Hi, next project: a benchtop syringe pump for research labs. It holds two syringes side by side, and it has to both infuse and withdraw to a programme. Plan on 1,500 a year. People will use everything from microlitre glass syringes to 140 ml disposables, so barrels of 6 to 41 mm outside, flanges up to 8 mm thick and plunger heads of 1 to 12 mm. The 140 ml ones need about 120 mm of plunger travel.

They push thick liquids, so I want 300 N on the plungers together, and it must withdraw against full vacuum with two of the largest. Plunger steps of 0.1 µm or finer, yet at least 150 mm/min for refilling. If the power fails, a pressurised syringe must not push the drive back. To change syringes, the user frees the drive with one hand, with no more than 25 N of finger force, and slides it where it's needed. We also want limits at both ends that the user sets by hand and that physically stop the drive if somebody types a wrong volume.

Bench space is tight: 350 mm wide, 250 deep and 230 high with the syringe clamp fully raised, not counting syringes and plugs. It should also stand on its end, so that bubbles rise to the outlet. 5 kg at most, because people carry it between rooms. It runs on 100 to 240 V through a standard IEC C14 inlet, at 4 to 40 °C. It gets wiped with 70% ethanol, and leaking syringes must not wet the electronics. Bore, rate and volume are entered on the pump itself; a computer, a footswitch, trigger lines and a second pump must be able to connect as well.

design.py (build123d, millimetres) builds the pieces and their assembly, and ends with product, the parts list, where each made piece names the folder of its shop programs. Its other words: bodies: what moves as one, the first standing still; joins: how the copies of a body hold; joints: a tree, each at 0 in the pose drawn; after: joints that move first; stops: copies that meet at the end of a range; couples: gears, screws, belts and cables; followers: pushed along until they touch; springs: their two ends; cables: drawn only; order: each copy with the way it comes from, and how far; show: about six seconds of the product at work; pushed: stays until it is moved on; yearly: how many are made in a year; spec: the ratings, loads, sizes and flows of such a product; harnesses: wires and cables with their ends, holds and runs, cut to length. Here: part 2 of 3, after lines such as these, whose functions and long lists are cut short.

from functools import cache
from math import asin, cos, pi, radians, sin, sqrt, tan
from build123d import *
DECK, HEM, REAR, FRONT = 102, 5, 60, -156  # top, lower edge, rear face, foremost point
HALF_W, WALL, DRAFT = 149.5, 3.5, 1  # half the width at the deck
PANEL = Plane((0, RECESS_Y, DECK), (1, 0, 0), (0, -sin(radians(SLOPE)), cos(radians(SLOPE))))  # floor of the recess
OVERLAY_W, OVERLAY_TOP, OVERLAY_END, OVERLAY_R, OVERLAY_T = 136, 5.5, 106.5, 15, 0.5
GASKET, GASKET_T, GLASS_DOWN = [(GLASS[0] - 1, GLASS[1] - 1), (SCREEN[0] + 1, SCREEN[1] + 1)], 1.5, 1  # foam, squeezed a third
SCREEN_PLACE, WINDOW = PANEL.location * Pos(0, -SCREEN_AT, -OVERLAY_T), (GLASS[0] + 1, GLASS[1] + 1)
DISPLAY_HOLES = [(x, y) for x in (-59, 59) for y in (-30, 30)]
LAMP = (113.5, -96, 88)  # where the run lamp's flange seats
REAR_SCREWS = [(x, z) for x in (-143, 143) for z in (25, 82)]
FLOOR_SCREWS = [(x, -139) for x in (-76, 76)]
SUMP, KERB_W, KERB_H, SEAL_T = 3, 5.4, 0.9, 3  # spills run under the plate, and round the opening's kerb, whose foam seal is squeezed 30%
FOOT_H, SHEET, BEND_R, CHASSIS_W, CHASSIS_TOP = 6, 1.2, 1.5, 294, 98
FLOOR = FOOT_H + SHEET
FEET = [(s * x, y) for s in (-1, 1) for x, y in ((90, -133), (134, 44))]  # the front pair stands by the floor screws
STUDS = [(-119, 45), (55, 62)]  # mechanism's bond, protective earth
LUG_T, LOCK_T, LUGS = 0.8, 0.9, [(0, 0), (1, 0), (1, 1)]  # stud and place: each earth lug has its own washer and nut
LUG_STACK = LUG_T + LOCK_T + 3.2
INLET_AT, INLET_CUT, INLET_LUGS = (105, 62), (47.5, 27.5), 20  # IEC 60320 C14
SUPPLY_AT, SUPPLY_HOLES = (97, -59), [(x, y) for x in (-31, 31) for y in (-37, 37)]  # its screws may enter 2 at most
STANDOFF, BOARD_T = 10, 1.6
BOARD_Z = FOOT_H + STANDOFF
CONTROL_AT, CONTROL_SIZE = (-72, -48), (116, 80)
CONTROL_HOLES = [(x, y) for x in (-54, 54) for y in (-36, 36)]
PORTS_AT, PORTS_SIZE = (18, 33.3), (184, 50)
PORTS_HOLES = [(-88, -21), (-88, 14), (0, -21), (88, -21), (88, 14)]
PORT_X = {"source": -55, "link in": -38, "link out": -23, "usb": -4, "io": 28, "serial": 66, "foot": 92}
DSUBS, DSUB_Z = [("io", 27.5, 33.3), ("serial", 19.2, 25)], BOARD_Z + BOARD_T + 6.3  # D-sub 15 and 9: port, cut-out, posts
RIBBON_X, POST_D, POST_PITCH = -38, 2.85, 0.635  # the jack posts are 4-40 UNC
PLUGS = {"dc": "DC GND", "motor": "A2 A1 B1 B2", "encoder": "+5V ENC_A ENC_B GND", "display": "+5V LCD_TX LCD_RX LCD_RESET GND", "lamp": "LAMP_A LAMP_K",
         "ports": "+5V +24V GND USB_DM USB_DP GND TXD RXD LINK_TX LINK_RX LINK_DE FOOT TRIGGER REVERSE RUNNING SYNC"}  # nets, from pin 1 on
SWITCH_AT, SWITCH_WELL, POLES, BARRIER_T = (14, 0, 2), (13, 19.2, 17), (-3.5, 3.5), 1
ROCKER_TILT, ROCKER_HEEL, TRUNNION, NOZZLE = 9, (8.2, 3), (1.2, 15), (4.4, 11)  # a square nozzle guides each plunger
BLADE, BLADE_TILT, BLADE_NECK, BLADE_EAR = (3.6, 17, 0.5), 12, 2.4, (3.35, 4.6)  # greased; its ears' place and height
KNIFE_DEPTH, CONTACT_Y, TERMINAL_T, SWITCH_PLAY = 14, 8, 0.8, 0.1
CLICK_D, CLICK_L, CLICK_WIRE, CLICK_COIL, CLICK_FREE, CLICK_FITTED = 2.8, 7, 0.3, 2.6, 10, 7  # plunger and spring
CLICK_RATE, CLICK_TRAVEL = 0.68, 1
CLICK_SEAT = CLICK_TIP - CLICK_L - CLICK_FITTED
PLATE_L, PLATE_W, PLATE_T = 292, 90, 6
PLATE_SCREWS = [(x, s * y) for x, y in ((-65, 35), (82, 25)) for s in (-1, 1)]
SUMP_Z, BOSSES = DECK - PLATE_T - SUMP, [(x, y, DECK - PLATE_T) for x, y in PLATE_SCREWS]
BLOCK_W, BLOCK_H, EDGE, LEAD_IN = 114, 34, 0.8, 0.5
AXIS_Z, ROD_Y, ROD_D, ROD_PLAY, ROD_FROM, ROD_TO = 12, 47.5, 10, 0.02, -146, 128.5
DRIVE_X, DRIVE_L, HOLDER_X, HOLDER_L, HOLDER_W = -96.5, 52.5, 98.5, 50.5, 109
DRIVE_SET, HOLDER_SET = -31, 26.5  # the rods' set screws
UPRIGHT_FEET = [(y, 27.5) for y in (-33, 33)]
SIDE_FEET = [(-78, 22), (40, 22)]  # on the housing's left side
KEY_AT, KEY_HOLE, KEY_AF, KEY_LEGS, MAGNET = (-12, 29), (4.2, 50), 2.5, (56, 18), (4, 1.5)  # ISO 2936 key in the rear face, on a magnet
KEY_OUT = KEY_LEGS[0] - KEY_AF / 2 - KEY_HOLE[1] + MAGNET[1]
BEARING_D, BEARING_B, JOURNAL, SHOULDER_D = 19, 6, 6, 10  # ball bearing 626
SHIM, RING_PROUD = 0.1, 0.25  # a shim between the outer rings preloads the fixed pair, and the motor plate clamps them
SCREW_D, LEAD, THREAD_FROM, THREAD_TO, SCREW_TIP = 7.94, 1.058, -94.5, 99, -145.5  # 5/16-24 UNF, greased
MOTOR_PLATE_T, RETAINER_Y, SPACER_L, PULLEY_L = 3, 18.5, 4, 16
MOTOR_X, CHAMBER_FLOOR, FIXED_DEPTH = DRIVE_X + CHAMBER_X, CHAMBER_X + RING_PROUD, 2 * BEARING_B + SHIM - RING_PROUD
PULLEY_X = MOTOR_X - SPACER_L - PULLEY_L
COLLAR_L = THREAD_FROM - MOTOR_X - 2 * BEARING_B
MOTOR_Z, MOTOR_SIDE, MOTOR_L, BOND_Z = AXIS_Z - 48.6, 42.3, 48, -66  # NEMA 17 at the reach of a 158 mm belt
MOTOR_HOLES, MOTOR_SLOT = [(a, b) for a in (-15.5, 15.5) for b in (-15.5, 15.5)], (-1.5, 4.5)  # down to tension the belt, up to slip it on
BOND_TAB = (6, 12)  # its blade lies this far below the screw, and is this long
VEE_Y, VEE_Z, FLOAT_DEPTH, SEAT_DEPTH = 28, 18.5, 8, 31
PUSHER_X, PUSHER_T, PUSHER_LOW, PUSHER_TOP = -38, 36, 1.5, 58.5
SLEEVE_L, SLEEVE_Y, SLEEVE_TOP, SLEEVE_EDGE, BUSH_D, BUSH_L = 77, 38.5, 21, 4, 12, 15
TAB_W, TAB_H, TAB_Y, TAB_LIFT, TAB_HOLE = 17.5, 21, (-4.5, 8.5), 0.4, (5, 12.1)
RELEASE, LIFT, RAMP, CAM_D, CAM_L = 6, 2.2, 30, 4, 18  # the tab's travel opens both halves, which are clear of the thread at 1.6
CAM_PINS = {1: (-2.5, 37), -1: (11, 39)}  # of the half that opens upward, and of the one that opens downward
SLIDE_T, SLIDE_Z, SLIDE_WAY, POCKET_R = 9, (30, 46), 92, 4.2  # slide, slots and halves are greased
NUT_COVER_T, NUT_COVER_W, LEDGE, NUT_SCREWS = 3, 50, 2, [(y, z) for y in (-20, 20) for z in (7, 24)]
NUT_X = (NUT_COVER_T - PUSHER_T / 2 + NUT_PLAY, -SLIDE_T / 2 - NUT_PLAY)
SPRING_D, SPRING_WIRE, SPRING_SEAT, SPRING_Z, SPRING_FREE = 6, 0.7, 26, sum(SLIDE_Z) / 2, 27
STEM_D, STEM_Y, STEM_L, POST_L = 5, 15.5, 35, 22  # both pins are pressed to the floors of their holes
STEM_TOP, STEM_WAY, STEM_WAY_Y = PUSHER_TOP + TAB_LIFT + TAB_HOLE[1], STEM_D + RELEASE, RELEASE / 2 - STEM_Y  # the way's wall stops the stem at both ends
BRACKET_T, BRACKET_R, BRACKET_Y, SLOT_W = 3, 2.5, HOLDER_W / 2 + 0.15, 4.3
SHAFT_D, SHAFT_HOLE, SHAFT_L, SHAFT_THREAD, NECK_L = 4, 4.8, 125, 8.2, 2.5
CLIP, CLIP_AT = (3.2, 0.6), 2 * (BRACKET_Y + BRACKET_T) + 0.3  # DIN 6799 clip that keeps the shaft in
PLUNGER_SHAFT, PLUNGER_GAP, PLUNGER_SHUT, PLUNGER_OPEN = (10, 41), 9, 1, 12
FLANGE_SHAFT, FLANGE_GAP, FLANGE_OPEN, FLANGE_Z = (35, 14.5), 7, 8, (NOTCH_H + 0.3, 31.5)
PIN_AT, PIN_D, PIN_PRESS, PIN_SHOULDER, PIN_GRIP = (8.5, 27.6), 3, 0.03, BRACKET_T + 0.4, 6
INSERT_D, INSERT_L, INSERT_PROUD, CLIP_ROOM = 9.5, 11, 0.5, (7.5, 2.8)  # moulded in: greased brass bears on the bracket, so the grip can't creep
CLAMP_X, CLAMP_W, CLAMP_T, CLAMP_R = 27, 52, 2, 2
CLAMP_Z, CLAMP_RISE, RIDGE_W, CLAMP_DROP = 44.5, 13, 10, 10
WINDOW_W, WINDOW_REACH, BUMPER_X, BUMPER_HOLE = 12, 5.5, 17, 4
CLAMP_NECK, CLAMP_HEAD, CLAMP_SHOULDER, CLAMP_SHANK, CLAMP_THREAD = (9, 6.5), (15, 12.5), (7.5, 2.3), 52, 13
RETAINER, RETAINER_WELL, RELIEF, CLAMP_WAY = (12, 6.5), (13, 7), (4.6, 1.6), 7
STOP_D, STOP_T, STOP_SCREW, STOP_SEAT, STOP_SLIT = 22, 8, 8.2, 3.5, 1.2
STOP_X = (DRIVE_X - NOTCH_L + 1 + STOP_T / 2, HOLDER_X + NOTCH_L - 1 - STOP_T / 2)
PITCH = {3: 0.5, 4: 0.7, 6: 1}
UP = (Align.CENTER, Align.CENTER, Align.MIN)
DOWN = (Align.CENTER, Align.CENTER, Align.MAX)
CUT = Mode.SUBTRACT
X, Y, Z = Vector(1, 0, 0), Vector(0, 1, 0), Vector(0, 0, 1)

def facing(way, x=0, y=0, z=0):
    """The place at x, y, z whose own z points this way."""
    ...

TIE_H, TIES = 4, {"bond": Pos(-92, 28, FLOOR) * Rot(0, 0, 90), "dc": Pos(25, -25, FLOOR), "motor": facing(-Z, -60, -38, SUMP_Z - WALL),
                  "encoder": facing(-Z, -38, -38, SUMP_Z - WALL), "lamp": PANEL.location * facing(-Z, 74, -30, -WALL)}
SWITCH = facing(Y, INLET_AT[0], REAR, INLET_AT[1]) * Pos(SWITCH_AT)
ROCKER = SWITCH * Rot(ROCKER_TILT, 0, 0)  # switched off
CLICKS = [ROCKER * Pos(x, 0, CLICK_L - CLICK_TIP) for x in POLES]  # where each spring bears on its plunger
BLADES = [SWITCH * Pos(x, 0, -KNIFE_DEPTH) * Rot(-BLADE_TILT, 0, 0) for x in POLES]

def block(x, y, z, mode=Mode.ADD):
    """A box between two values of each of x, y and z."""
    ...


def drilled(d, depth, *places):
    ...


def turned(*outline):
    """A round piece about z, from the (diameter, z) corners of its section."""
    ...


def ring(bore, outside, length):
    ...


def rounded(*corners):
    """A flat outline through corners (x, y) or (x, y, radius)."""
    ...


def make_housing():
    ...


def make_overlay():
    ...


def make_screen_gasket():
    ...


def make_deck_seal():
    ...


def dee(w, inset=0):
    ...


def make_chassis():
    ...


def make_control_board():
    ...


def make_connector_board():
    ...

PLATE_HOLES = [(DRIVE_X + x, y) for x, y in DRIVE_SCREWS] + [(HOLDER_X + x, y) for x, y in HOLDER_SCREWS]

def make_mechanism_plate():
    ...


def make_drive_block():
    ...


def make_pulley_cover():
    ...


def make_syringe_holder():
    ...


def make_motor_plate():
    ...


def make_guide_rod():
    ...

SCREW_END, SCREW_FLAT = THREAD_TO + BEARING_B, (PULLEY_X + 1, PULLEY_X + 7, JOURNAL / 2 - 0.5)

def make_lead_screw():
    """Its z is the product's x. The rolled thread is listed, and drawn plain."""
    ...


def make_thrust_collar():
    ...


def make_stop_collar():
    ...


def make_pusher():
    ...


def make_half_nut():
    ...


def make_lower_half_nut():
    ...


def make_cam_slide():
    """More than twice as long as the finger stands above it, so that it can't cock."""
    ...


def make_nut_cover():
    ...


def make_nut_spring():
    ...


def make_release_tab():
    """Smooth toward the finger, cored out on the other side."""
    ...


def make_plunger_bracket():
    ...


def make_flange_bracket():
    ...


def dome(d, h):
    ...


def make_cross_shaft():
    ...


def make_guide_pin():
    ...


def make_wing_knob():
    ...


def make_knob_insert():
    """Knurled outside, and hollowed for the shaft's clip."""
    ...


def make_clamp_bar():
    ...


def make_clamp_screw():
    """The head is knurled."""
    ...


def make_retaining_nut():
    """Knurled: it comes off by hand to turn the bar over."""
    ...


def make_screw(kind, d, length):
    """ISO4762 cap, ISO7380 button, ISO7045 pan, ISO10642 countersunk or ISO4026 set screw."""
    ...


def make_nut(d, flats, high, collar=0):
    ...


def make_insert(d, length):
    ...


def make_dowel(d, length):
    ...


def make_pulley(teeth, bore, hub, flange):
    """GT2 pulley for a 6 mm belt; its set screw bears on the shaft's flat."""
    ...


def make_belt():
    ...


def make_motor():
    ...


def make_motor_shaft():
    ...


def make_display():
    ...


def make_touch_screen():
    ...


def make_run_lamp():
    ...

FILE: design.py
def switch_well():
    """The room about the rocker's pivot. The barrier between the poles stops the rocker at both ends."""
    (w, l, depth), t, tilt = SWITCH_WELL, TERMINAL_T / 2, radians(ROCKER_TILT)
    with BuildPart() as well:
        block((-w / 2, w / 2), (-l / 2, l / 2), (-depth, 1))
        Cylinder((TRUNNION[0] + SWITCH_PLAY) / 2, TRUNNION[1] + 4 * SWITCH_PLAY, rotation=(0, 90, 0))
        block((-BARRIER_T / 2, BARRIER_T / 2), (-l / 2, l / 2), (-depth, -ROCKER_HEEL[0] * sin(tilt) - ROCKER_HEEL[1] * cos(tilt)), CUT)
        with BuildSketch(Plane.YZ):  # knife edges of the middle terminals; each pole's brass is drawn as one with the body
            add(rounded((-t, -depth), (t, -depth), (t, -KNIFE_DEPTH - t), (0, -KNIFE_DEPTH), (-t, -KNIFE_DEPTH - t)))
        extrude(amount=w / 2, both=True, mode=CUT)
        with Locations(*[(x, 0, -depth) for x in POLES]), GridLocations(BLADE_NECK + TERMINAL_T + 2 * SWITCH_PLAY, 0, 2, 1):  # their forks
            Box(TERMINAL_T, TERMINAL_T, depth - KNIFE_DEPTH + BLADE[2], align=UP, mode=CUT)
        for s in (-1, 1):  # fixed contacts, and the rests opposite
            block((-w / 2, w / 2), (s * (CONTACT_Y - TERMINAL_T), s * CONTACT_Y), (-depth, -KNIFE_DEPTH - CONTACT_Y * tan(radians(BLADE_TILT))), CUT)
    return well.part


def make_inlet():
    """Socket, fuse drawer and the well of the rocker, in a row along x."""
    with BuildPart() as inlet:
        with BuildSketch():
            RectangleRounded(51.5, 31, 2)
            SlotOverall(2 * INLET_LUGS + 10, 10, rotation=90)
        extrude(amount=3)
        with BuildSketch():
            RectangleRounded(INLET_CUT[0] - 0.4, INLET_CUT[1] - 0.4, 2)
        extrude(amount=-24)
        with BuildSketch(Plane.XY.offset(3)):
            add(rounded((-21.8, -12.3), (-10.2, -12.3), (-5.2, -7.3), (-5.2, 7.3), (-10.2, 12.3), (-21.8, 12.3)))
        extrude(amount=-16.5, mode=CUT)
        with Locations((-15.5, -7, -13.5), (-15.5, 7, -13.5), (-11.5, 0, -13.5)):
            Box(4, 2, 15, align=UP)
        with Locations((-14, 0, -24), (14, -6, -24), (14, 6, -24)):
            Box(4.8, 0.8, 8, align=DOWN)
        with BuildSketch(Plane.XY.offset(3)):
            Rectangle(8, 24)
            Rectangle(7, 23, mode=CUT)
        extrude(amount=-1.5, mode=CUT)
        add(Pos(SWITCH_AT) * switch_well(), mode=CUT)
        with Locations((0, INLET_LUGS, 3), (0, -INLET_LUGS, 3)):
            CounterSinkHole(1.7, 3.4, 3, 90)
    return inlet.part


def make_rocker():
    (y, z), (side, reach) = ROCKER_HEEL, NOZZLE
    with BuildPart() as rocker:
        with BuildSketch(Plane.YZ):
            Polygon((-8.8, 3.2), (-y, -z), (y, -z), (8.8, 3.2), (0, 1.8), align=None)
        extrude(amount=6.4, both=True)
        Cylinder(TRUNNION[0] / 2, TRUNNION[1], rotation=(0, 90, 0))
        with Locations(*[(x, 0, -reach) for x in POLES]):
            Box(side, side, reach, align=UP)
            Cylinder((CLICK_D + SWITCH_PLAY) / 2, reach - CLICK_SEAT, align=UP, mode=CUT)
    return rocker.part


def make_switch_plunger():
    with BuildPart() as plunger:
        with Locations((0, 0, CLICK_D / 2 - CLICK_L)):
            Cylinder(CLICK_D / 2, CLICK_L - CLICK_D / 2, align=UP)
            Sphere(CLICK_D / 2)
    return plunger.part


def make_switch_spring():
    return ring(CLICK_COIL - 2 * CLICK_WIRE, CLICK_COIL, CLICK_FITTED)


def make_contact_blade():
    """Its neck lies in the terminal's fork. Should it stick, the rocker's nozzle throws it over by an ear."""
    with BuildPart() as blade:
        Box(*BLADE, align=UP)
        with GridLocations(BLADE[0], 0, 2, 1):
            Box(BLADE[0] - BLADE_NECK, TERMINAL_T + 4 * SWITCH_PLAY, BLADE[2], align=UP, mode=CUT)
        with GridLocations(0, 2 * BLADE_EAR[0], 1, 2):
            Box(BLADE_NECK, BLADE[2], BLADE_EAR[1], align=UP)
    return blade.part


def make_supply():
    with BuildPart() as supply:
        block((-41, 41), (-49.5, 32.5), (0, 30))
        block((-41, 41), (32.5, 49.5), (0, 3))
        block((-24.5, 24.5), (32.5, 47.5), (0, 17))
        with Locations((0, 40, 0)), GridLocations(9.5, 0, 6, 1):  # barriers between the five terminals
            Box(1.5, 15, 25, align=UP)
        block((-24.5, 24.5), (32.5, 47.5), (25, 26))  # their cover, drawn shut
        with Locations((0, -8.5, 30)), GridLocations(10, 10, 7, 7):
            Hole(2.5, 1)
        drilled(3, 2.5, *[facing(-Z, x, y) for x, y in SUPPLY_HOLES])
    return supply.part


def make_dsub(w, posts):
    """Right-angle D-sub socket; its z points out through the panel, its y up."""
    with BuildPart() as socket:
        block((-posts / 2 - 3, posts / 2 + 3), (-6.3, 6.2), (-3.5, 0))
        block((-posts / 2 - 3, posts / 2 + 3), (-6.3, -3.8), (-12.8, 0))
        block((-w / 2, w / 2), (-6.3, 4), (-12.8, 0))
        with BuildSketch():
            add(dee(w, 0.9))
            add(dee(w, 1.4), mode=CUT)
        extrude(amount=6)
        drilled(POST_D, 3.5, (-posts / 2, 0), (posts / 2, 0))
    return socket.part


def make_jack_post():
    with BuildPart() as post:
        add(make_nut(POST_D, 4.8, 4.8))
        Cylinder(POST_D / 2, 5.5, align=DOWN)
        Cylinder(2, 0.8, align=UP)
    return post.part


def make_earth_tab():
    drop, length = BOND_TAB
    with BuildPart() as tab:
        Cylinder(4, LUG_T, align=UP)
        block((-3.15, 3.15), (-drop, 0), (0, LUG_T))
        block((-3.15, 3.15), (-drop - LUG_T / 2, LUG_T / 2 - drop), (0, length))
        Hole(2.15)
    return tab.part


def make_tie_mount():
    with BuildPart() as mount:
        Box(13, 13, 1.5, align=UP)
        Box(7, 5, TIE_H, align=UP)
        block((-1.6, 1.6), (-3, 3), (1.5, TIE_H - 1), CUT)
    return mount.part


def make_e_clip():
    with BuildPart() as clip:
        add(ring(CLIP[0], 7, CLIP[1]))
        block((0, 4), (-1.3, 1.3), (0, 1), CUT)
    return clip.part


def make_hex_key():
    long, short = (leg - KEY_AF / 2 for leg in KEY_LEGS)
    with BuildPart() as key:
        with BuildLine() as path:
            FilletPolyline((0, KEY_OUT - long, 0), (0, KEY_OUT, 0), (0, KEY_OUT, -short), radius=3)
        with BuildSketch(Plane.XZ.offset(long - KEY_OUT)):
            RegularPolygon(KEY_AF / 2, 6, major_radius=False)
        sweep(path=path.wire())
    return key.part


def make_bumper():
    with BuildPart() as bumper:
        add(dome(8.5, 2.3))
        add(turned((0, 0), (BUMPER_HOLE, 0), (BUMPER_HOLE, -CLAMP_T), (5.2, -CLAMP_T), (3.5, -CLAMP_T - 1.5), (0, -CLAMP_T - 1.5)))
    return bumper.part


def make_upright_foot():
    return turned((3.3, 0), (13, 0), (12.5, -7.2), (11, -8), (6.8, -8), (6.8, -2), (3.3, -2))


if __name__ == "__main__":
    deck, drive, holder, pusher = Pos(0, 0, DECK), Pos(DRIVE_X, 0, DECK), Pos(HOLDER_X, 0, DECK), Pos(PUSHER_X, 0, DECK)
    axis_z, motor_z, left, face = DECK + AXIS_Z, DECK + MOTOR_Z, DRIVE_X - DRIVE_L, BRACKET_Y + BRACKET_T
    inlet = facing(Y, INLET_AT[0], REAR, INLET_AT[1])
    clamp = holder * Pos(CLAMP_X, 0, CLAMP_Z)
    stops = [facing(-X, x, -ROD_Y, axis_z) * Rot(0, 0, 90) for x in STOP_X]
    shafts = [(PUSHER_X + PLUNGER_SHAFT[0], DECK + PLUNGER_SHAFT[1]), (HOLDER_X + FLANGE_SHAFT[0], DECK + FLANGE_SHAFT[1])]
    outer_rings, inner_rings = ([facing(X, x, 0, axis_z) for x in (MOTOR_X, MOTOR_X + BEARING_B + shim, THREAD_TO)] for shim in (SHIM, 0))
    standoffs = [(at[0] + x, at[1] + y) for at, holes in ((CONTROL_AT, CONTROL_HOLES), (PORTS_AT, PORTS_HOLES)) for x, y in holes]
    lugs = [facing(-Y, STUDS[n][0], REAR - SHEET - LUG_T - k * LUG_STACK, STUDS[n][1]) for n, k in LUGS] + [facing(X, MOTOR_X + LUG_T, 0, DECK + BOND_Z)]
    tab_z, sides = PUSHER_TOP + TAB_LIFT, (-1, 1)
    assembly = Compound(children=[
        make_chassis(),  # Chassis-1
        *[Pos(x, y, FOOT_H) * turned((0, 0), (13, 0), (10.9, -FOOT_H), (0, -FOOT_H)) for x, y in FEET],  # Foot
        *[Pos(x, y, FOOT_H) * ring(3, 4.2, STANDOFF) for x, y in standoffs],  # Standoff
        *[facing(-Y, x, REAR, z) * turned((0, 0), (4, 0), (4, 11.5), (3.1, 12), (0, 12)) for x, z in STUDS],  # Earth stud
        *[at * ring(4.1, 7.6, LOCK_T) for at in lugs],  # Earth washer
        *[at * Pos(0, 0, LOCK_T) * make_nut(4, 7, 3.2) for at in lugs],  # Earth nut
        *[inlet * facing(-Z, 0, s * INLET_LUGS, -SHEET) * turned((3, -0.9), (4.2, -0.9), (4.2, 0), (6.3, 0), (6.3, 1.5), (3, 1.5)) for s in sides],  # Clinch nut
        inlet * make_inlet(),  # Mains inlet-1
        ROCKER * make_rocker(),  # Mains rocker-1
        *[at * make_switch_spring() for at in CLICKS],  # Switch spring
        *[at * make_switch_plunger() for at in CLICKS],  # Switch plunger
        *[at * make_contact_blade() for at in BLADES],  # Contact blade
        *[inlet * Pos(0, s * INLET_LUGS, 3) * make_screw("ISO10642", 3, 8) for s in sides],  # Inlet screw
        Pos(*SUPPLY_AT, FLOOR) * make_supply(),  # Power supply-1
        *[Pos(SUPPLY_AT) * facing(-Z, x, y, FOOT_H) * ring(3.1, 5.6, 1) for x, y in SUPPLY_HOLES],  # Supply washer
        *[Pos(SUPPLY_AT) * facing(-Z, x, y, FOOT_H - 1) * make_screw("ISO7045", 3, 4) for x, y in SUPPLY_HOLES],  # Supply screw
        Pos(*CONTROL_AT, BOARD_Z) * make_control_board(),  # Control board-1
        Pos(*PORTS_AT, BOARD_Z) * make_connector_board(),  # Connector board-1
        facing(Y, PORT_X["io"], REAR - SHEET, DSUB_Z) * Rot(0, 0, 180) * make_dsub(*DSUBS[0][1:]),  # Trigger socket-1
        facing(Y, PORT_X["serial"], REAR - SHEET, DSUB_Z) * Rot(0, 0, 180) * make_dsub(*DSUBS[1][1:]),  # Serial socket-1
        *[facing(Y, PORT_X[port] + s * posts / 2, REAR, DSUB_Z) * make_jack_post() for port, _, posts in DSUBS for s in sides],  # Jack post
        *[Pos(x, y, BOARD_Z + BOARD_T) * make_screw("ISO7045", 3, 6) for x, y in standoffs],  # Board screw
        make_housing(),  # Housing-1
        *[facing(Y, x, REAR - SHEET, z) * make_insert(3, 4) for x, z in REAR_SCREWS],  # Rear insert
        *[facing(Y, x, REAR, z) * make_screw("ISO7045", 3, 6) for x, z in REAR_SCREWS],  # Rear screw
        *[facing(-Z, x, y, FLOOR) * make_insert(4, 6) for x, y in FLOOR_SCREWS],  # Floor insert
        *[facing(-Z, x, y, FOOT_H) * make_screw("ISO7045", 4, 6) for x, y in FLOOR_SCREWS],  # Floor screw
        *[Pos(-HALF_W - (DECK - z) * tan(radians(DRAFT)), y, z) * Rot(0, 90 + DRAFT, 0) * turned((0, 0), (13, 0), (10.9, -6), (0, -6)) for y, z in SIDE_FEET],  # Side foot
        SCREEN_PLACE * make_display(),  # Display board-1
        SCREEN_PLACE * make_touch_screen(),  # Touch screen-1
        *[SCREEN_PLACE * Pos(x, y, -0.04) * make_screw("ISO10642", 3, 8) for x, y in DISPLAY_HOLES],  # Display screw
        SCREEN_PLACE * Pos(0, 0, -GASKET_T) * make_screen_gasket(),  # Screen gasket-1
        PANEL.location * Pos(0, 0, -OVERLAY_T) * make_overlay(),  # Overlay-1
        Pos(LAMP) * Pos(0, 0, -1) * make_run_lamp(),  # Run LED-1
        *[at * make_tie_mount() for at in TIES.values()],  # Tie mount
        *[Pos(at) * make_insert(3, 4) for at in BOSSES],  # Deck insert
        Pos(0, 0, SUMP_Z + KERB_H) * make_deck_seal(),  # Deck seal-1
        deck * make_mechanism_plate(),  # Mechanism plate-1
        *[deck * Pos(x, y, -0.04) * make_screw("ISO10642", 3, 10) for x, y in PLATE_SCREWS],  # Plate screw
        *[deck * facing(-Z, x, y, -PLATE_T) * make_screw("ISO7380", 4, 16) for x, y in PLATE_HOLES],  # Block screw
        drive * make_drive_block(),  # Drive block-1
        holder * make_syringe_holder(),  # Syringe holder-1
        facing(X, left, 0, DECK) * make_pulley_cover(),  # Pulley cover-1
        *[facing(X, left, y, DECK + z) * make_upright_foot() for y, z in UPRIGHT_FEET],  # Upright foot
        *[facing(-X, left - 2, y, DECK + z) * make_screw("ISO4762", 3, 10) for y, z in UPRIGHT_FEET],  # Foot screw
        drive * Pos(KEY_AT[0], BLOCK_W / 2, KEY_AT[1] - 0.7) * make_hex_key(),  # Hex key-1
        drive * facing(Y, KEY_AT[0], BLOCK_W / 2 - KEY_HOLE[1], KEY_AT[1]) * Cylinder(MAGNET[0] / 2, MAGNET[1], align=UP),  # Key magnet-1
        *[facing(X, ROD_FROM, s * ROD_Y, axis_z) * make_guide_rod() for s in sides],  # Guide rod
        *[facing(-Z, x, s * ROD_Y, axis_z - ROD_D / 2 - 6) * make_screw("ISO4026", 4, 6) for x in (DRIVE_X + DRIVE_SET, HOLDER_X + HOLDER_SET) for s in sides],  # Rod set screw
        *[at * ring(10.3, BEARING_D, BEARING_B) for at in outer_rings],  # Bearing outer ring
        *[at * ring(JOURNAL, 10.2, BEARING_B) for at in inner_rings],  # Bearing inner ring
        inner_rings[1] * ring(13, BEARING_D - 0.1, SHIM),  # Bearing shim-1
        facing(X, 0, 0, axis_z) * make_lead_screw(),  # Lead screw-1
        facing(X, THREAD_FROM - COLLAR_L, 0, axis_z) * make_thrust_collar(),  # Thrust collar-1
        facing(-X, MOTOR_X, 0, axis_z) * ring(JOURNAL + 0.1, SHOULDER_D, SPACER_L),  # Spacer-1
        facing(X, PULLEY_X, 0, axis_z) * make_pulley(40, JOURNAL, 18, 28),  # Screw pulley-1
        facing(-X, PULLEY_X, 0, axis_z) * make_nut(6, 10, 5.2, 1.8),  # Lock nut-1
        facing(X, MOTOR_X - MOTOR_PLATE_T, 0, DECK) * make_motor_plate(),  # Motor plate-1
        *[facing(-X, MOTOR_X - MOTOR_PLATE_T, s * RETAINER_Y, axis_z) * make_screw("ISO7380", 4, 10) for s in sides],  # Retainer screw
        facing(-X, MOTOR_X - MOTOR_PLATE_T, 0, DECK + BOND_Z) * make_screw("ISO7045", 4, 10),  # Bond screw-1
        facing(X, MOTOR_X, 0, DECK + BOND_Z) * make_earth_tab(),  # Earth tab-1
        Pos(MOTOR_X, 0, motor_z) * Rot(0, -90, 0) * make_motor(),  # Stepper motor-1
        facing(-X, MOTOR_X, 0, motor_z) * make_motor_shaft(),  # Motor shaft-1
        *[facing(-X, MOTOR_X - MOTOR_PLATE_T, y, motor_z + z) * make_screw("ISO4762", 3, 6) for y, z in MOTOR_HOLES],  # Motor screw
        facing(X, PULLEY_X, 0, motor_z) * make_pulley(20, 5, 15.9, 16),  # Motor pulley-1
        *[facing(Y, PULLEY_X + 4, flat + 5, z) * make_screw("ISO4026", 3, 5) for flat, z in ((SCREW_FLAT[2], axis_z), (2, motor_z))],  # Pulley set screw
        facing(X, PULLEY_X + 11.5, 0, axis_z) * make_belt(),  # Timing belt-1
        *[at * make_stop_collar() for at in stops],  # Stop collar
        *[at * facing(Y, -STOP_SCREW, STOP_SEAT) * make_screw("ISO4762", 3, 8) for at in stops],  # Stop screw
        pusher * make_pusher(),  # Pusher-1
        *[pusher * facing(-e * X, e * (SLEEVE_L / 2 - LEAD_IN), s * ROD_Y, AXIS_Z) * ring(ROD_D + 0.02, BUSH_D, BUSH_L) for e in sides for s in sides],  # Bush
        pusher * make_half_nut(),  # Half nut-1
        pusher * make_lower_half_nut(),  # Lower half nut-1
        pusher * make_cam_slide(),  # Cam slide-1
        *[pusher * facing(X, NUT_X[0] + 0.5, *at) * make_dowel(CAM_D, CAM_L) for at in CAM_PINS.values()],  # Cam pin
        pusher * facing(Y, 0, SPRING_SEAT, SPRING_Z) * make_nut_spring(),  # Nut spring-1
        pusher * facing(X, -PUSHER_T / 2) * make_nut_cover(),  # Nut cover-1
        *[pusher * facing(-X, 0.04 - PUSHER_T / 2, *at) * make_screw("ISO10642", 3, 8) for at in NUT_SCREWS],  # Cover screw
        pusher * Pos(0, -STEM_Y, STEM_TOP - STEM_L) * make_dowel(STEM_D, STEM_L),  # Stem-1
        pusher * Pos(0, STEM_Y, STEM_TOP - POST_L) * make_dowel(STEM_D, POST_L),  # Tab post-1
        *[pusher * Rot(0, 0, turn) * Pos(0, -STEM_Y, tab_z) * make_release_tab() for turn in (0, 180)],  # Release tab
        pusher * Pos(PUSHER_T / 2 + PLUNGER_GAP, 0, 0) * Rot(0, 0, 180) * make_plunger_bracket(),  # Plunger bracket-1
        holder * Pos(-FLANGE_GAP, 0, 0) * make_flange_bracket(),  # Flange bracket-1
        *[holder * facing(s * Y, PIN_AT[0], s * (HOLDER_W / 2 + PIN_SHOULDER), PIN_AT[1]) * make_guide_pin() for s in sides],  # Guide pin
        *[facing(Y, x, face, z) * make_cross_shaft() for x, z in shafts],  # Cross shaft
        *[facing(-Y, x, -face - INSERT_PROUD, z) * make_wing_knob() for x, z in shafts],  # Wing knob
        *[facing(-Y, x, -face, z) * make_knob_insert() for x, z in shafts],  # Knob insert
        *[facing(-Y, x, face - CLIP_AT, z) * make_e_clip() for x, z in shafts],  # Shaft clip
        clamp * make_clamp_bar(),  # Clamp bar-1
        *[clamp * Pos(a * BUMPER_X, b * VEE_Y, CLAMP_RISE + CLAMP_T) * make_bumper() for a in sides for b in sides],  # Bumper
        clamp * Pos(0, 0, CLAMP_SHOULDER[1]) * make_clamp_screw(),  # Clamp screw-1
        clamp * Pos(0, 0, -RETAINER[1]) * make_retaining_nut(),  # Retaining nut-1
    ])


def made(name, material, finish, **more):
    return {name: {"folder": name.lower().replace(" ", "_"), "material": material, "finish": finish, **more}}


def bought(name, sold_as, material=None, finish=None, grams=None, **more):
    return {name: {"bought": sold_as, **({"material": material, "finish": finish, "grams": grams} if material else {}), **more}}


def thread(male, d, start, end, pitch=None):
    return {"male": male, "d": d, "pitch": pitch or PITCH[d], "from": list(start), "to": list(end)}


def each(name, *numbers):
    """Copies of a piece: all up to one number, or those named."""
    return [f"{name}-{n}" for n in (numbers if len(numbers) > 1 else range(1, numbers[0] + 1))]


def put(copies, way=None, travel=20, **more):
    return {"put": copies if isinstance(copies, list) else [copies], **({"from": list(way), "travel": travel} if way else {}), **more}


def joint(name, kind, on, at, axis, span=None, **more):
    return {"name": name, "type": kind, "on": on, "moves": name, "at": list(at), "axis": list(axis), **({"range": list(span)} if span else {}), **more}


def end(on, by, at, out, **more):
    return {"on": on, "by": by, "at": list(at), "out": list(out), **{key: list(way) if key == "row" else way for key, way in more.items()}}


def harness(name, a, b, way, wires, after="Supply screw-1", cover="twisted"):
    """One run from end a to end b, by its lengths, its ties and the points that lead it; wires are (net, size and colour, amps), pin to pin."""
    holds = {f"{lead} tie": {"tie": f"Tie mount-{n}", "at": list((at * Pos(0, 0, TIE_H + 1.6)).position), "along": list(at.x_axis.direction)}
             for n, (lead, at) in enumerate(TIES.items(), 1) if f"{lead} tie" in way}
    return {"name": name, "after": after, "ends": {"a": a, "b": b}, "holds": holds, "runs": [{"via": ["a", *way, "b"], **({"cover": cover} if len(wires) > 1 else {})}],
            "wires": [[net, f"a.{pin}", f"b.{pin}", kind, amps] for pin, (net, kind, amps) in enumerate(wires, 1)]}


def control_lead(name, ref, far, way, size, colours, amps, after="Supply screw-1"):
    wires = [(net, f"{size} {colour}", amps) for net, colour in zip(PLUGS[name].split(), colours.split())]
    return harness(name.upper() if name == "dc" else name.title(), {"board": "Control board-1", "ref": ref}, far, way, wires, after)


def supply_end(*terminals):
    """Terminals count from the left: plus, minus, earth, neutral, live."""
    places = [[SUPPLY_AT[0] + 9.5 * (k - 2), SUPPLY_AT[1] + 40, FLOOR + 17] for k in terminals]
    return end("Power supply-1", "ring M3", places[0], Y, row=Z, pins={str(pin): at for pin, at in enumerate(places, 1)})


def inlet_end(*tabs):
    places = [[INLET_AT[0] + x, REAR - 24, INLET_AT[1] + z] for x, z in tabs]
    return end("Mains inlet-1", "spade 4.8", places[0], -Y, pins={str(pin): at for pin, at in enumerate(places, 1)})


def stud_end(lug, out):
    stud, place = LUGS[lug]
    return end(f"Earth stud-{stud + 1}", "ring M4", (STUDS[stud][0], REAR - SHEET - place * LUG_STACK, STUDS[stud][1]), out, row=-Y)


def act(name, joint, to, grip, at, by, curve, hold="Housing-1"):
    return {"act": name, "joint": joint, "from": 0, "to": to, "grip": grip, "at": list(at), "hold": hold, "by": by, "curve": curve, "source": "worked"}


EARTH = [("PE", "0.75 mm2 green-yellow", 0)]
AXIS, NORMAL, THRUST = DECK + AXIS_Z, PANEL.z_dir, 334
BACK = STOP_X[0] + STOP_T / 2 + SLEEVE_L / 2 - PUSHER_X
FORWARD = HOLDER_X - FLANGE_GAP - 2 * BRACKET_T - PLUNGER_GAP - PUSHER_T / 2 - PUSHER_X
KNOBS = {"plunger": (PUSHER_X + PLUNGER_SHAFT[0], -BRACKET_Y - BRACKET_T, DECK + PLUNGER_SHAFT[1]),
         "flange": (HOLDER_X + FLANGE_SHAFT[0], -BRACKET_Y - BRACKET_T, DECK + FLANGE_SHAFT[1])}
CLAMP_AT, CLAMP_DOWN, CLAMP_UP = (HOLDER_X + CLAMP_X, 0, DECK + CLAMP_Z), CLAMP_Z - BLOCK_H, 33
NUT_THREAD = [thread(False, SCREW_D, *[(x, 0, AXIS_Z) for x in NUT_X], LEAD)]
ALUMINIUM, STAINLESS, BLACK = "aluminium 6061-T6", "stainless steel 303", "black anodised"
SHEET_STEEL = "structural steel S355"  # the cold-forming grade S355MC
STEPPER = "stepper motor NEMA 17, 0.9 deg, 24 V 1.7 A, 0.44 N m, with open-collector encoder"
INLET = f"IEC C14 inlet 250 V 10 A with two-pole rocker switch 3 N and 2 A time-lag fuse, pre-wired; its springs {CLICK_WIRE} x {CLICK_COIL}, free length {CLICK_FREE}, {CLICK_RATE} N/mm"
DISPLAY = "4.3 inch colour touch display module 5 V 1.5 W"

product = {
    "name": "Programmable infuse/withdraw syringe pump",
    "yearly": 1500,
    "pieces": {
        **made("Housing", "PC-ABS V0", "#242427 plastic"),
        **made("Overlay", "PC", "#47484b plastic"),
        **made("Screen gasket", "foam", "black rubber"),
        **made("Deck seal", "foam", "black rubber"),
        **made("Chassis", "stainless steel 304", "stainless steel"),
        **made("Control board", "FR4", "green plastic"),
        **made("Connector board", "FR4", "green plastic"),
        **made("Mechanism plate", ALUMINIUM, BLACK),
        **made("Drive block", ALUMINIUM, BLACK),
        **made("Pulley cover", "aluminium 5052-H32", BLACK),
        **made("Motor plate", "aluminium 5052-H32", "aluminium"),
        **made("Syringe holder", ALUMINIUM, BLACK, threads=[thread(False, 6, (CLAMP_X, 0, BLOCK_H - RETAINER_WELL[1]), (CLAMP_X, 0, CLAMP_THREAD))]),
        **made("Guide rod", "stainless steel 420", "stainless steel"),
        **made("Lead screw", "stainless steel 304", "stainless steel", threads=[thread(True, SCREW_D, (0, 0, THREAD_FROM), (0, 0, THREAD_TO), LEAD)]),
        **made("Thrust collar", "phosphor bronze", "bronze"),
        **made("Stop collar", STAINLESS, "stainless steel"),
        **made("Pusher", ALUMINIUM, BLACK),
        **made("Half nut", "brass C360", "brass", threads=NUT_THREAD),
        **made("Lower half nut", "brass C360", "brass", threads=NUT_THREAD),
        **made("Cam slide", "brass C360", "brass"),
        **made("Nut spring", "stainless steel 304", "stainless steel"),
        **made("Nut cover", ALUMINIUM, BLACK),
        **made("Release tab", "ABS", "#77787a plastic"),
        **made("Plunger bracket", SHEET_STEEL, "blackened steel"),
        **made("Flange bracket", SHEET_STEEL, "blackened steel"),
        **made("Guide pin", STAINLESS, "stainless steel"),
        **made("Cross shaft", "stainless steel 304", "stainless steel", threads=[thread(True, SHAFT_D, (0, 0, -SHAFT_L), (0, 0, SHAFT_THREAD - SHAFT_L))]),
        **made("Wing knob", "ABS", "#77787a plastic"),
        **made("Knob insert", "brass C360", "brass", threads=[thread(False, SHAFT_D, (0, 0, CLIP_ROOM[1]), (0, 0, INSERT_L))]),

        **made("Clamp bar", SHEET_STEEL, "#3c3c3f paint"),
        **made("Clamp screw", STAINLESS, "stainless steel", threads=[thread(True, 6, (0, 0, -CLAMP_SHANK), (0, 0, -CLAMP_SHOULDER[1] - RELIEF[1]))]),
        **made("Retaining nut", "brass C360", "brass", threads=[thread(False, 6, (0, 0, 0), (0, 0, RETAINER[1]))]),
        **bought("Stepper motor", STEPPER, "steel", "blackened steel", 380, threads=[thread(False, 3, (*at, 0), (*at, -4.5)) for at in MOTOR_HOLES]),
        **bought("Motor shaft", STEPPER, "steel", "steel", 5),
        **bought("Motor pulley", "timing pulley GT2 20 teeth, bore 5", "aluminium", "aluminium", 5, threads=[thread(False, 3, (2.5, 0, 4), (7.9, 0, 4))]),
        **bought("Screw pulley", "timing pulley GT2 40 teeth, bore 6", "aluminium", "aluminium", 16, threads=[thread(False, 3, (3, 0, 4), (9, 0, 4))]),
        **bought("Timing belt", "timing belt GT2 158 x 6", "rubber", "black rubber", 2),  # drawn without its teeth
        **bought("Bearing outer ring", "BEARING 626"),
        **bought("Bearing inner ring", "BEARING 626"),
        **bought("Bush", "wrapped composite bush 10 x 12 x 15", "steel with bronze and PTFE lining", "steel", 3.9),
        **bought("Bearing shim", "shim ring DIN 988 13 x 19 x 0.1", "steel", "steel", 0.1),
        **bought("Stem", "grooved pin ISO 8740 5 x 35", "steel", "steel", 5.4),  # three ridges of 5.25 grip both holes; drawn plain
        **bought("Tab post", "grooved pin ISO 8740 5 x 22", "steel", "steel", 3.4),
        **bought("Earth tab", "angled blade terminal 6.3 x 0.8 with M4 eye", "brass", "nickel", 1),
        **bought("Tie mount", "self-adhesive cable tie mount 13 x 13", "PA6", "white plastic", 0.4),
        **bought("Earth washer", "spring lock washer M4, DIN 127 B, 4.1 x 7.6 x 0.9", "spring steel", "zinc steel", 0.2),
        **bought("Supply washer", "spring lock washer M3, DIN 7980, square section, 3.1 x 5.6 x 1", "spring steel", "zinc steel", 0.1),
        **bought("Spacer", "spacer sleeve 6.1 x 10 x 4", "steel", "steel", 2),
        **bought("Mains inlet", INLET, "PA6", "black plastic", 30),
        **bought("Mains rocker", INLET, "PA6", "black plastic", 1.5),
        **bought("Switch plunger", INLET, "acetal (POM)", "white plastic", 0.06),
        **bought("Contact blade", INLET, "brass", "silver", 0.35),
        **bought("Switch spring", INLET, "spring steel", "steel", 0.05),
        **bought("Power supply", "enclosed power supply 100-240 V to 24 V 50 W, with hinged terminal cover", "aluminium", "aluminium", 230, threads=[thread(False, 3, (*at, 0), (*at, 2)) for at in SUPPLY_HOLES]),
        **bought("Display board", DISPLAY, "FR4", "green plastic", 45, threads=[thread(False, 3, (*at, OVERLAY_T - WALL), (*at, OVERLAY_T - WALL - 5)) for at in DISPLAY_HOLES]),
        **bought("Touch screen", DISPLAY, "glass", "#1d2452 plastic", 55),
        **bought("Run LED", "LED 5", finish="#16181e plastic"),
        **{name: {"bought": f"D-sub {ways} connector, right angle", "material": "steel", "finish": "zinc steel", "grams": 9,
                  "threads": [thread(False, POST_D, (s * posts / 2, 0, 0), (s * posts / 2, 0, -3.5), POST_PITCH) for s in (-1, 1)]} for name, ways, (_, _, posts) in zip(("Trigger socket", "Serial socket"), (15, 9), DSUBS)},
        **bought("Jack post", "D-sub jack post 4-40 UNC", "brass", "nickel", 0.8, threads=[thread(True, POST_D, (0, 0, 0), (0, 0, -5.5), POST_PITCH), thread(False, POST_D, (0, 0, 4.8), (0, 0, 0.8), POST_PITCH)]),
        **bought("Hex key", "hex key 2.5", "steel", "blackened steel", 3),
        **bought("Bumper", "push-in rubber bumper 8.5 x 2.3", "rubber", "black rubber", 0.2),
        **bought("Upright foot", "screw-on rubber foot 13 x 8 with steel washer", "rubber", "black rubber", 1),
        **{name: {"bought": sold_as} for sold_as, names in {
            "FOOT 13x6": ["Foot", "Side foot"], "STANDOFF M3x10": ["Standoff"], "STUD M4x12": ["Earth stud"], "CLINCH M3": ["Clinch nut"], "DIN6799 3.2": ["Shaft clip"],
            "INSERT M3x4": ["Rear insert", "Deck insert"], "INSERT M4x6": ["Floor insert"], "ISO4032 M4": ["Earth nut"], "ISO7040 M6": ["Lock nut"],
            "ISO2338 4x18": ["Cam pin"], "MAGNET 4x1.5": ["Key magnet"], "ISO4026 M3x5": ["Pulley set screw"], "ISO4026 M4x6": ["Rod set screw"],
            "ISO4762 M3x6": ["Motor screw"], "ISO4762 M3x8": ["Stop screw"], "ISO4762 M3x10": ["Foot screw"],
            "ISO7045 M3x4": ["Supply screw"], "ISO7045 M3x6": ["Board screw", "Rear screw"], "ISO7045 M4x6": ["Floor screw"], "ISO7045 M4x10": ["Bond screw"],
            "ISO7380 M4x10": ["Retainer screw"], "ISO7380 M4x16": ["Block screw"], "ISO10642 M3x8": ["Inlet screw", "Display screw", "Cover screw"], "ISO10642 M3x10": ["Plate screw"],
        }.items() for name in names},
    },
    "bodies": {
        "frame": ["Chassis-1"],
        "motor": ["Motor shaft-1", "Motor pulley-1", "Pulley set screw-2"],
        "screw": ["Lead screw-1", *each("Bearing inner ring", 3), "Thrust collar-1", "Spacer-1", "Screw pulley-1", "Pulley set screw-1", "Lock nut-1"],
        "pusher": ["Pusher-1", *each("Bush", 4), "Nut spring-1", "Nut cover-1", *each("Cover screw", 4), "Tab post-1", "Release tab-2", "Cross shaft-1", "Shaft clip-1"],
        "release": ["Cam slide-1", "Stem-1", "Release tab-1"],
        "nut": ["Half nut-1", "Cam pin-1"],
        "lower nut": ["Lower half nut-1", "Cam pin-2"],
        "plunger bracket": ["Plunger bracket-1"],
        "plunger knob": ["Wing knob-1", "Knob insert-1"],
        "flange bracket": ["Flange bracket-1"],
        "flange knob": ["Wing knob-2", "Knob insert-2"],
        "clamp screw": ["Clamp screw-1", "Retaining nut-1"],
        "clamp bar": ["Clamp bar-1", *each("Bumper", 4)],
        "left stop": ["Stop collar-1"],
        "left stop screw": ["Stop screw-1"],
        "right stop": ["Stop collar-2"],
        "right stop screw": ["Stop screw-2"],
        "key": ["Hex key-1"],
        "switch": ["Mains rocker-1", *each("Switch spring", 2)],
        **{f"{name.lower()} {n}": [f"{name}-{n}"] for name in ("Contact blade", "Switch plunger") for n in (1, 2)},
    },
    "joins": [
        *[[c, "Chassis-1", "glue"] for c in each("Foot", 4) + each("Tie mount", 2)],
        *[[c, "Chassis-1", "press"] for c in each("Standoff", 9) + each("Earth stud", 2) + each("Clinch nut", 2)],  # clinched, and of hardened stainless to suit the sheet
        *[[c, "Housing-1", "press"] for c in each("Rear insert", 4) + each("Floor insert", 2) + each("Deck insert", 4)],  # all inserts are melted in on their knurls
        *[[c, "Housing-1", "glue"] for c in each("Side foot", 2) + each("Tie mount", 3, 4, 5) + ["Overlay-1", "Run LED-1", "Deck seal-1"]], ["Screen gasket-1", "Overlay-1", "glue"],
        *[[c, "Drive block-1", "press"] for c in each("Bearing outer ring", 2)], ["Key magnet-1", "Drive block-1", "glue"],
        ["Trigger socket-1", "Connector board-1", "solder"], ["Serial socket-1", "Connector board-1", "solder"], ["Bearing inner ring-3", "Lead screw-1", "press"],
        *[[c, "Pusher-1", "press"] for c in each("Bush", 4) + ["Tab post-1"]],
        ["Cam pin-1", "Half nut-1", "press"], ["Cam pin-2", "Lower half nut-1", "press"],
        ["Stem-1", "Cam slide-1", "press"], ["Release tab-1", "Stem-1", "press"], ["Release tab-2", "Tab post-1", "press"],
        *[[c, "Syringe holder-1", "press"] for c in each("Guide pin", 2)],
        *[[f"Wing knob-{n}", f"Knob insert-{n}", "overmould"] for n in (1, 2)],
        *[[f"Shaft clip-{n}", f"Cross shaft-{n}", "snap"] for n in (1, 2)],
        *[[c, "Clamp bar-1", "snap"] for c in each("Bumper", 4)],
    ],
    "joints": [
        joint("motor", "hinge", "frame", (MOTOR_X, 0, DECK + MOTOR_Z), X),
        joint("screw", "hinge", "frame", (MOTOR_X, 0, AXIS), X),
        joint("pusher", "slide", "frame", (PUSHER_X, 0, AXIS), X, (BACK, FORWARD)),
        joint("release", "slide", "pusher", (PUSHER_X, 0, AXIS), Y, (0, RELEASE)),
        joint("nut", "slide", "pusher", (PUSHER_X, 0, AXIS), Z, (0, LIFT)),
        joint("lower nut", "slide", "pusher", (PUSHER_X, 0, AXIS), -Z, (0, LIFT)),
        joint("plunger knob", "screw", "pusher", KNOBS["plunger"], -Y, (0, 13 * 360), pitch=PITCH[4], comes_out=True),
        joint("plunger bracket", "slide", "pusher", KNOBS["plunger"], X, (PLUNGER_SHUT - PLUNGER_GAP, PLUNGER_OPEN - PLUNGER_GAP), after={"plunger knob": 360}, holds_by=["Knob insert-1", "Plunger bracket-1"]),
        joint("flange knob", "screw", "frame", KNOBS["flange"], -Y, (0, 13 * 360), pitch=PITCH[4], comes_out=True),
        joint("flange bracket", "slide", "frame", KNOBS["flange"], X, (FLANGE_GAP - FLANGE_OPEN, FLANGE_GAP), after={"flange knob": 360}, holds_by=["Knob insert-2", "Flange bracket-1"]),
        joint("clamp screw", "screw", "frame", CLAMP_AT, Z, (-360 * CLAMP_DOWN, 360 * CLAMP_UP), pitch=PITCH[6], comes_out=True),
        joint("clamp bar", "slide", "frame", CLAMP_AT, Z, (-CLAMP_DOWN, CLAMP_UP)),  # it also swivels on the screw, and is turned over for barrels under 24
        *[j for side, x, span in (("left", STOP_X[0], (-1, -BACK)), ("right", STOP_X[1], (PUSHER_X + SLEEVE_L / 2 + STOP_T / 2 - STOP_X[1], 1))) for j in (
            joint(f"{side} stop", "slide", "frame", (x, -ROD_Y, AXIS), X, span, after={f"{side} stop screw": 180}, holds_by=[f"Stop collar-{1 + (side == 'right')}", "Guide rod-1"]),
            joint(f"{side} stop screw", "screw", f"{side} stop", (x, -ROD_Y, AXIS + STOP_SCREW), -Y, (0, 24 * 360), pitch=PITCH[3], comes_out=True))],
        joint("key", "slide", "frame", (DRIVE_X + KEY_AT[0], BLOCK_W / 2, DECK + KEY_AT[1]), Y, (0, 50), loose=True),
        joint("switch", "hinge", "frame", SWITCH.position, X, (-2 * ROCKER_TILT, 0), holds_by=["Switch plunger-1", "Contact blade-1"]),
        *[joint(f"contact blade {n}", "hinge", "frame", at.position, X, (0, 2 * BLADE_TILT)) for n, at in enumerate(BLADES, 1)],
        *[joint(f"switch plunger {n}", "slide", "switch", at.position, at.z_axis.direction, (0, CLICK_TRAVEL)) for n, at in enumerate(CLICKS, 1)],
    ],
    "stops": [
        {"joint": "pusher", "at": BACK, "between": ["Pusher-1", "Stop collar-1"]},
        {"joint": "pusher", "at": FORWARD, "between": ["Plunger bracket-1", "Flange bracket-1"]},
        {"joint": "release", "at": RELEASE, "between": ["Stem-1", "Pusher-1"]},
        *[{"joint": "switch", "at": at, "between": ["Mains rocker-1", "Mains inlet-1"]} for at in (-2 * ROCKER_TILT, 0)],
    ],
    "couples": [
        {"follows": "screw", "drive": "motor", "between": ["Screw pulley-1", "Motor pulley-1"], "belt": "Timing belt-1"},
        *[{"follows": "pusher", "drive": "screw", "ratio": -LEAD / 360, "between": [half, "Lead screw-1"]} for half in ("Half nut-1", "Lower half nut-1")],  # with the tabs pinched it slides free
    ],
    "followers": [{"joint": "clamp bar", "between": ["Clamp bar-1", "Retaining nut-1"], "toward": -1},
                  *[{"joint": half, "between": [pin, "Cam slide-1"], "pushed": True} for half, pin in zip(("nut", "lower nut"), each("Cam pin", 2))],
                  *[{"joint": f"contact blade {n}", "between": [f"Contact blade-{n}", "Mains rocker-1"], "pushed": True} for n in (1, 2)],  # past the knife edge it snaps ahead of the nozzle
                  *[{"joint": f"switch plunger {n}", "between": [f"Switch plunger-{n}", f"Contact blade-{n}"], "toward": -1} for n in (1, 2)]],
    "springs": [{"copy": "Nut spring-1", "from": ["release", [PUSHER_X, SPRING_SEAT, DECK + SPRING_Z]], "to": ["pusher", [PUSHER_X, SLIDE_WAY / 2, DECK + SPRING_Z]]},
                *[{"copy": f"Switch spring-{n}", "from": [f"switch plunger {n}", list(at.position)], "to": ["switch", list((at * Pos(0, 0, CLICK_FITTED)).position)]} for n, at in enumerate(CLICKS, 1)]],
    "order": [  # the mechanism's fixed screws and set screws go in with thread lock
        {"group": "slide", "steps": [put("Cam slide-1"), put("Nut spring-1", Y)]},
        {"group": "nut", "steps": [put("Half nut-1"), put("Cam pin-1", X)]},
        {"group": "lower nut", "steps": [put("Lower half nut-1"), put("Cam pin-2", X)]},
        *[{"group": f"{name} knob", "steps": [put(f"Knob insert-{n}"), put(f"Wing knob-{n}", -Y)]} for n, name in enumerate(KNOBS, 1)],
        *[{"group": f"stop {n}", "steps": [put(f"Stop collar-{n}"), put(f"Stop screw-{n}", -Y)]} for n in (1, 2)],
        {"group": "pusher", "steps": [
            put("Pusher-1"), put(each("Bush", 2), -X), put(each("Bush", 3, 4), X), put("@slide", -X, 45), put(["Stem-1", "Tab post-1"], Z, 40), put(each("Release tab", 2), Z),
            put("@lower nut", -X, 45), put("@nut", -X, 45), put("Nut cover-1", -X, 25), put(each("Cover screw", 4), -X),
            put("Plunger bracket-1", X, 30), put("Cross shaft-1", Y, 130), put("Shaft clip-1", -X), put("@plunger knob", -Y)]},
        {"group": "screw", "steps": [put("Lead screw-1"), put("Thrust collar-1", -X, 55)]},
        {"group": "pulley", "steps": [put("Screw pulley-1"), put("Pulley set screw-1", Y)]},
        {"group": "mechanism", "steps": [
            put("Drive block-1"), put("Key magnet-1", Y, 55), put(["Bearing outer ring-2", "Bearing inner ring-2"], -X, 50), put("Bearing shim-1", -X, 45),
            put(["Bearing outer ring-1", "Bearing inner ring-1"], -X, 45), put("Motor plate-1", -X, 35), put(each("Retainer screw", 2), -X, 40),
            put("@screw", X, 55), put("Spacer-1", -X, 35),
            put("@pulley", -X, 35), put("Lock nut-1", -X), put(each("Guide rod", 2), X, 55), put("@stop 1", X, 250), put("@pusher", X, 210), put("@stop 2", X),  # the pusher goes on with its tabs pinched
            put(["Bearing outer ring-3", "Bearing inner ring-3"], X), put("Syringe holder-1", X, 40),
            put("Flange bracket-1", Z, 40), put("Guide pin-1", -Y), put("Guide pin-2", Y), put("Cross shaft-2", Y, 130), put("Shaft clip-2", -X, 7), put("@flange knob", -Y),
            put("Mechanism plate-1", -Z, 80), put(each("Block screw", 8), -Z), put(each("Rod set screw", 4), -Z),  # tightened in this order, with the pusher run to each end
            put("Bond screw-1", -X), put("Earth tab-1", X), put("Earth washer-4", X), put("Earth nut-4", X),
            put(["Stepper motor-1", "Motor shaft-1"], X, 30), put(each("Motor screw", 4), -X), put("Motor pulley-1", -X), put("Pulley set screw-2", Y), put("Timing belt-1", in_place="wound"),  # an endless belt, slipped on with the motor raised in its slots
            put("Pulley cover-1", -X), put(each("Upright foot", 2), -X), put(each("Foot screw", 2), -X)]},
        {"group": "overlay", "steps": [put("Overlay-1"), put("Screen gasket-1", -NORMAL)]},
        {"group": "display", "steps": [put(["Display board-1", "Touch screen-1"])]},
        {"group": "top", "steps": [
            put("Housing-1"), put(each("Rear insert", 4), Y), put(each("Floor insert", 2), -Z), put(each("Deck insert", 4), Z), put(each("Side foot", 2), -X), put(each("Tie mount", 3, 4, 5), -Z),
            put("@display", -NORMAL), put(each("Display screw", 4), NORMAL), put("@overlay", NORMAL), put("Run LED-1", -Z), put("Deck seal-1", Z),
            put("@mechanism", path=[[0, 0, 9], [6, 0, 0], [0, 0, 70]]), put(each("Plate screw", 4), Z)]},
        {"group": "clamp", "steps": [put("Clamp bar-1"), put(each("Bumper", 4), Z), put("Clamp screw-1", Z, 55), put("Retaining nut-1", -Z, 52)]},
        {"group": "ports", "steps": [put("Connector board-1"), put(["Trigger socket-1", "Serial socket-1"], Z)]},
        put("Chassis-1"), put(each("Standoff", 9), -Z), put(each("Earth stud", 2), Y), put(each("Clinch nut", 2), -Y), put(each("Foot", 4), -Z), put(each("Tie mount", 2), Z),
        put(["Mains inlet-1", "Mains rocker-1", *each("Switch spring", 2), *each("Switch plunger", 2), *each("Contact blade", 2)], Y, 40),
        put(each("Inlet screw", 2), Y), put("@ports", -Y), put(each("Jack post", 4), Y), put("Control board-1", Z),
        put(each("Board screw", 9), Z), put("Power supply-1", Z), put(each("Supply washer", 4), -Z), put(each("Supply screw", 4), -Z),
        put(each("Earth washer", 2), -Y), put(each("Earth nut", 2), -Y), put("Earth washer-3", -Y), put("Earth nut-3", -Y),
        put("@top", Z, 100), put(each("Rear screw", 4), Y), put(each("Floor screw", 2), -Z), put("@clamp", Z, 40), put("Hex key-1", Y, 55),
    ],
    "harnesses": [
        harness("Mains", inlet_end((14, 6), (14, -6)), supply_end(4, 3), [58], [("L", "0.75 mm2 brown 600 V", 1.1), ("N", "0.75 mm2 blue 600 V", 1.1)], cover="sleeve"),
        harness("Earth", inlet_end((-14, 0)), stud_end(1, X), [72], EARTH),
        harness("Supply earth", stud_end(2, -Z), supply_end(2), [100], EARTH, "Earth nut-2"),
        harness("Bond", stud_end(0, X), end("Earth tab-1", "spade 6.3", (MOTOR_X + BOND_TAB[1] - 8, 0, DECK + BOND_Z - BOND_TAB[0]), X, row=Y), [60, "bond tie", 80], EARTH),
        control_lead("dc", "J1", supply_end(0, 1), [75, "dc tie", 75], "AWG20", "red black", 2.1),
        control_lead("motor", "J2", end("Stepper motor-1", "JST XH 4", (MOTOR_X + MOTOR_L - 4.5, -MOTOR_SIDE / 2 - 4, DECK + MOTOR_Z), -Y, row=Z), [135, [-42, -52, 60], "motor tie", 35], "AWG24", "black green red blue", 1.2, "Plate screw-1"),
        control_lead("encoder", "J3", end("Stepper motor-1", "JST PH 4", (MOTOR_X + MOTOR_L + 10, -18, DECK + MOTOR_Z), -Y, row=Z), [140, [-20, -52, 60], "encoder tie", 40], "AWG26", "red white yellow black", 0.05, "Plate screw-1"),
        control_lead("display", "J4", end("Display board-1", "JST PH 5", (SCREEN_PLACE * Pos(-27, 0, -12.7)).position, -NORMAL, row=X), [160, [-20, -62, 35], [15, -70, 40]], "AWG26", "red white yellow grey black", 0.3),
        control_lead("lamp", "J5", end("Run LED-1", "solder", Vector(LAMP) - Z * 5, -Z, row=X, pitch=2.5), [155, "lamp tie", 55], "AWG26", "blue black", 0.02, "Run LED-1"),
        {"name": "Ports", "after": "Supply screw-1", "ends": {"a": {"board": "Control board-1", "ref": "J6", "exit": list(Y)}, "b": {"board": "Connector board-1", "ref": "J1", "exit": list(-Y)}},
         "runs": [["a", 38, "b"]], "cables": [{"kind": "ribbon 16-way", "from": "a", "to": "b", "amps": 0.2}]},
    ],
    "spec": {
        "size": [305, 216, 184], "grams": 4500, "volts": 230, "watts": 50, "mates": [], "wetted": [], "flows": [], "meets": ["ethanol"], "range_c": [4, 40],
        "work": [{"drive": "motor", "by": "motor", "out": "pusher", "travel": LEAD / 2, "newtons": THRUST, "rated": 310}],  # running at 1.2 A; full thrust takes 160 N mm
        "loads": [{"on": "Pusher-1", "newtons": THRUST, "way": [-1, 0, 0], "at": [PUSHER_X + PUSHER_T / 2, 0, DECK + 32]},
                  {"on": "Syringe holder-1", "newtons": THRUST, "way": [1, 0, 0], "at": [HOLDER_X, 0, DECK + 30]},
                  {"on": "Plunger bracket-1", "newtons": THRUST / 2, "way": [1, 0, 0], "at": [PUSHER_X + PUSHER_T / 2 + PLUNGER_GAP, -VEE_Y, DECK + 19]},  # for each of two syringes
                  {"on": "Flange bracket-1", "newtons": THRUST / 2, "way": [-1, 0, 0], "at": [HOLDER_X - FLANGE_GAP, -VEE_Y, DECK + 18]}],
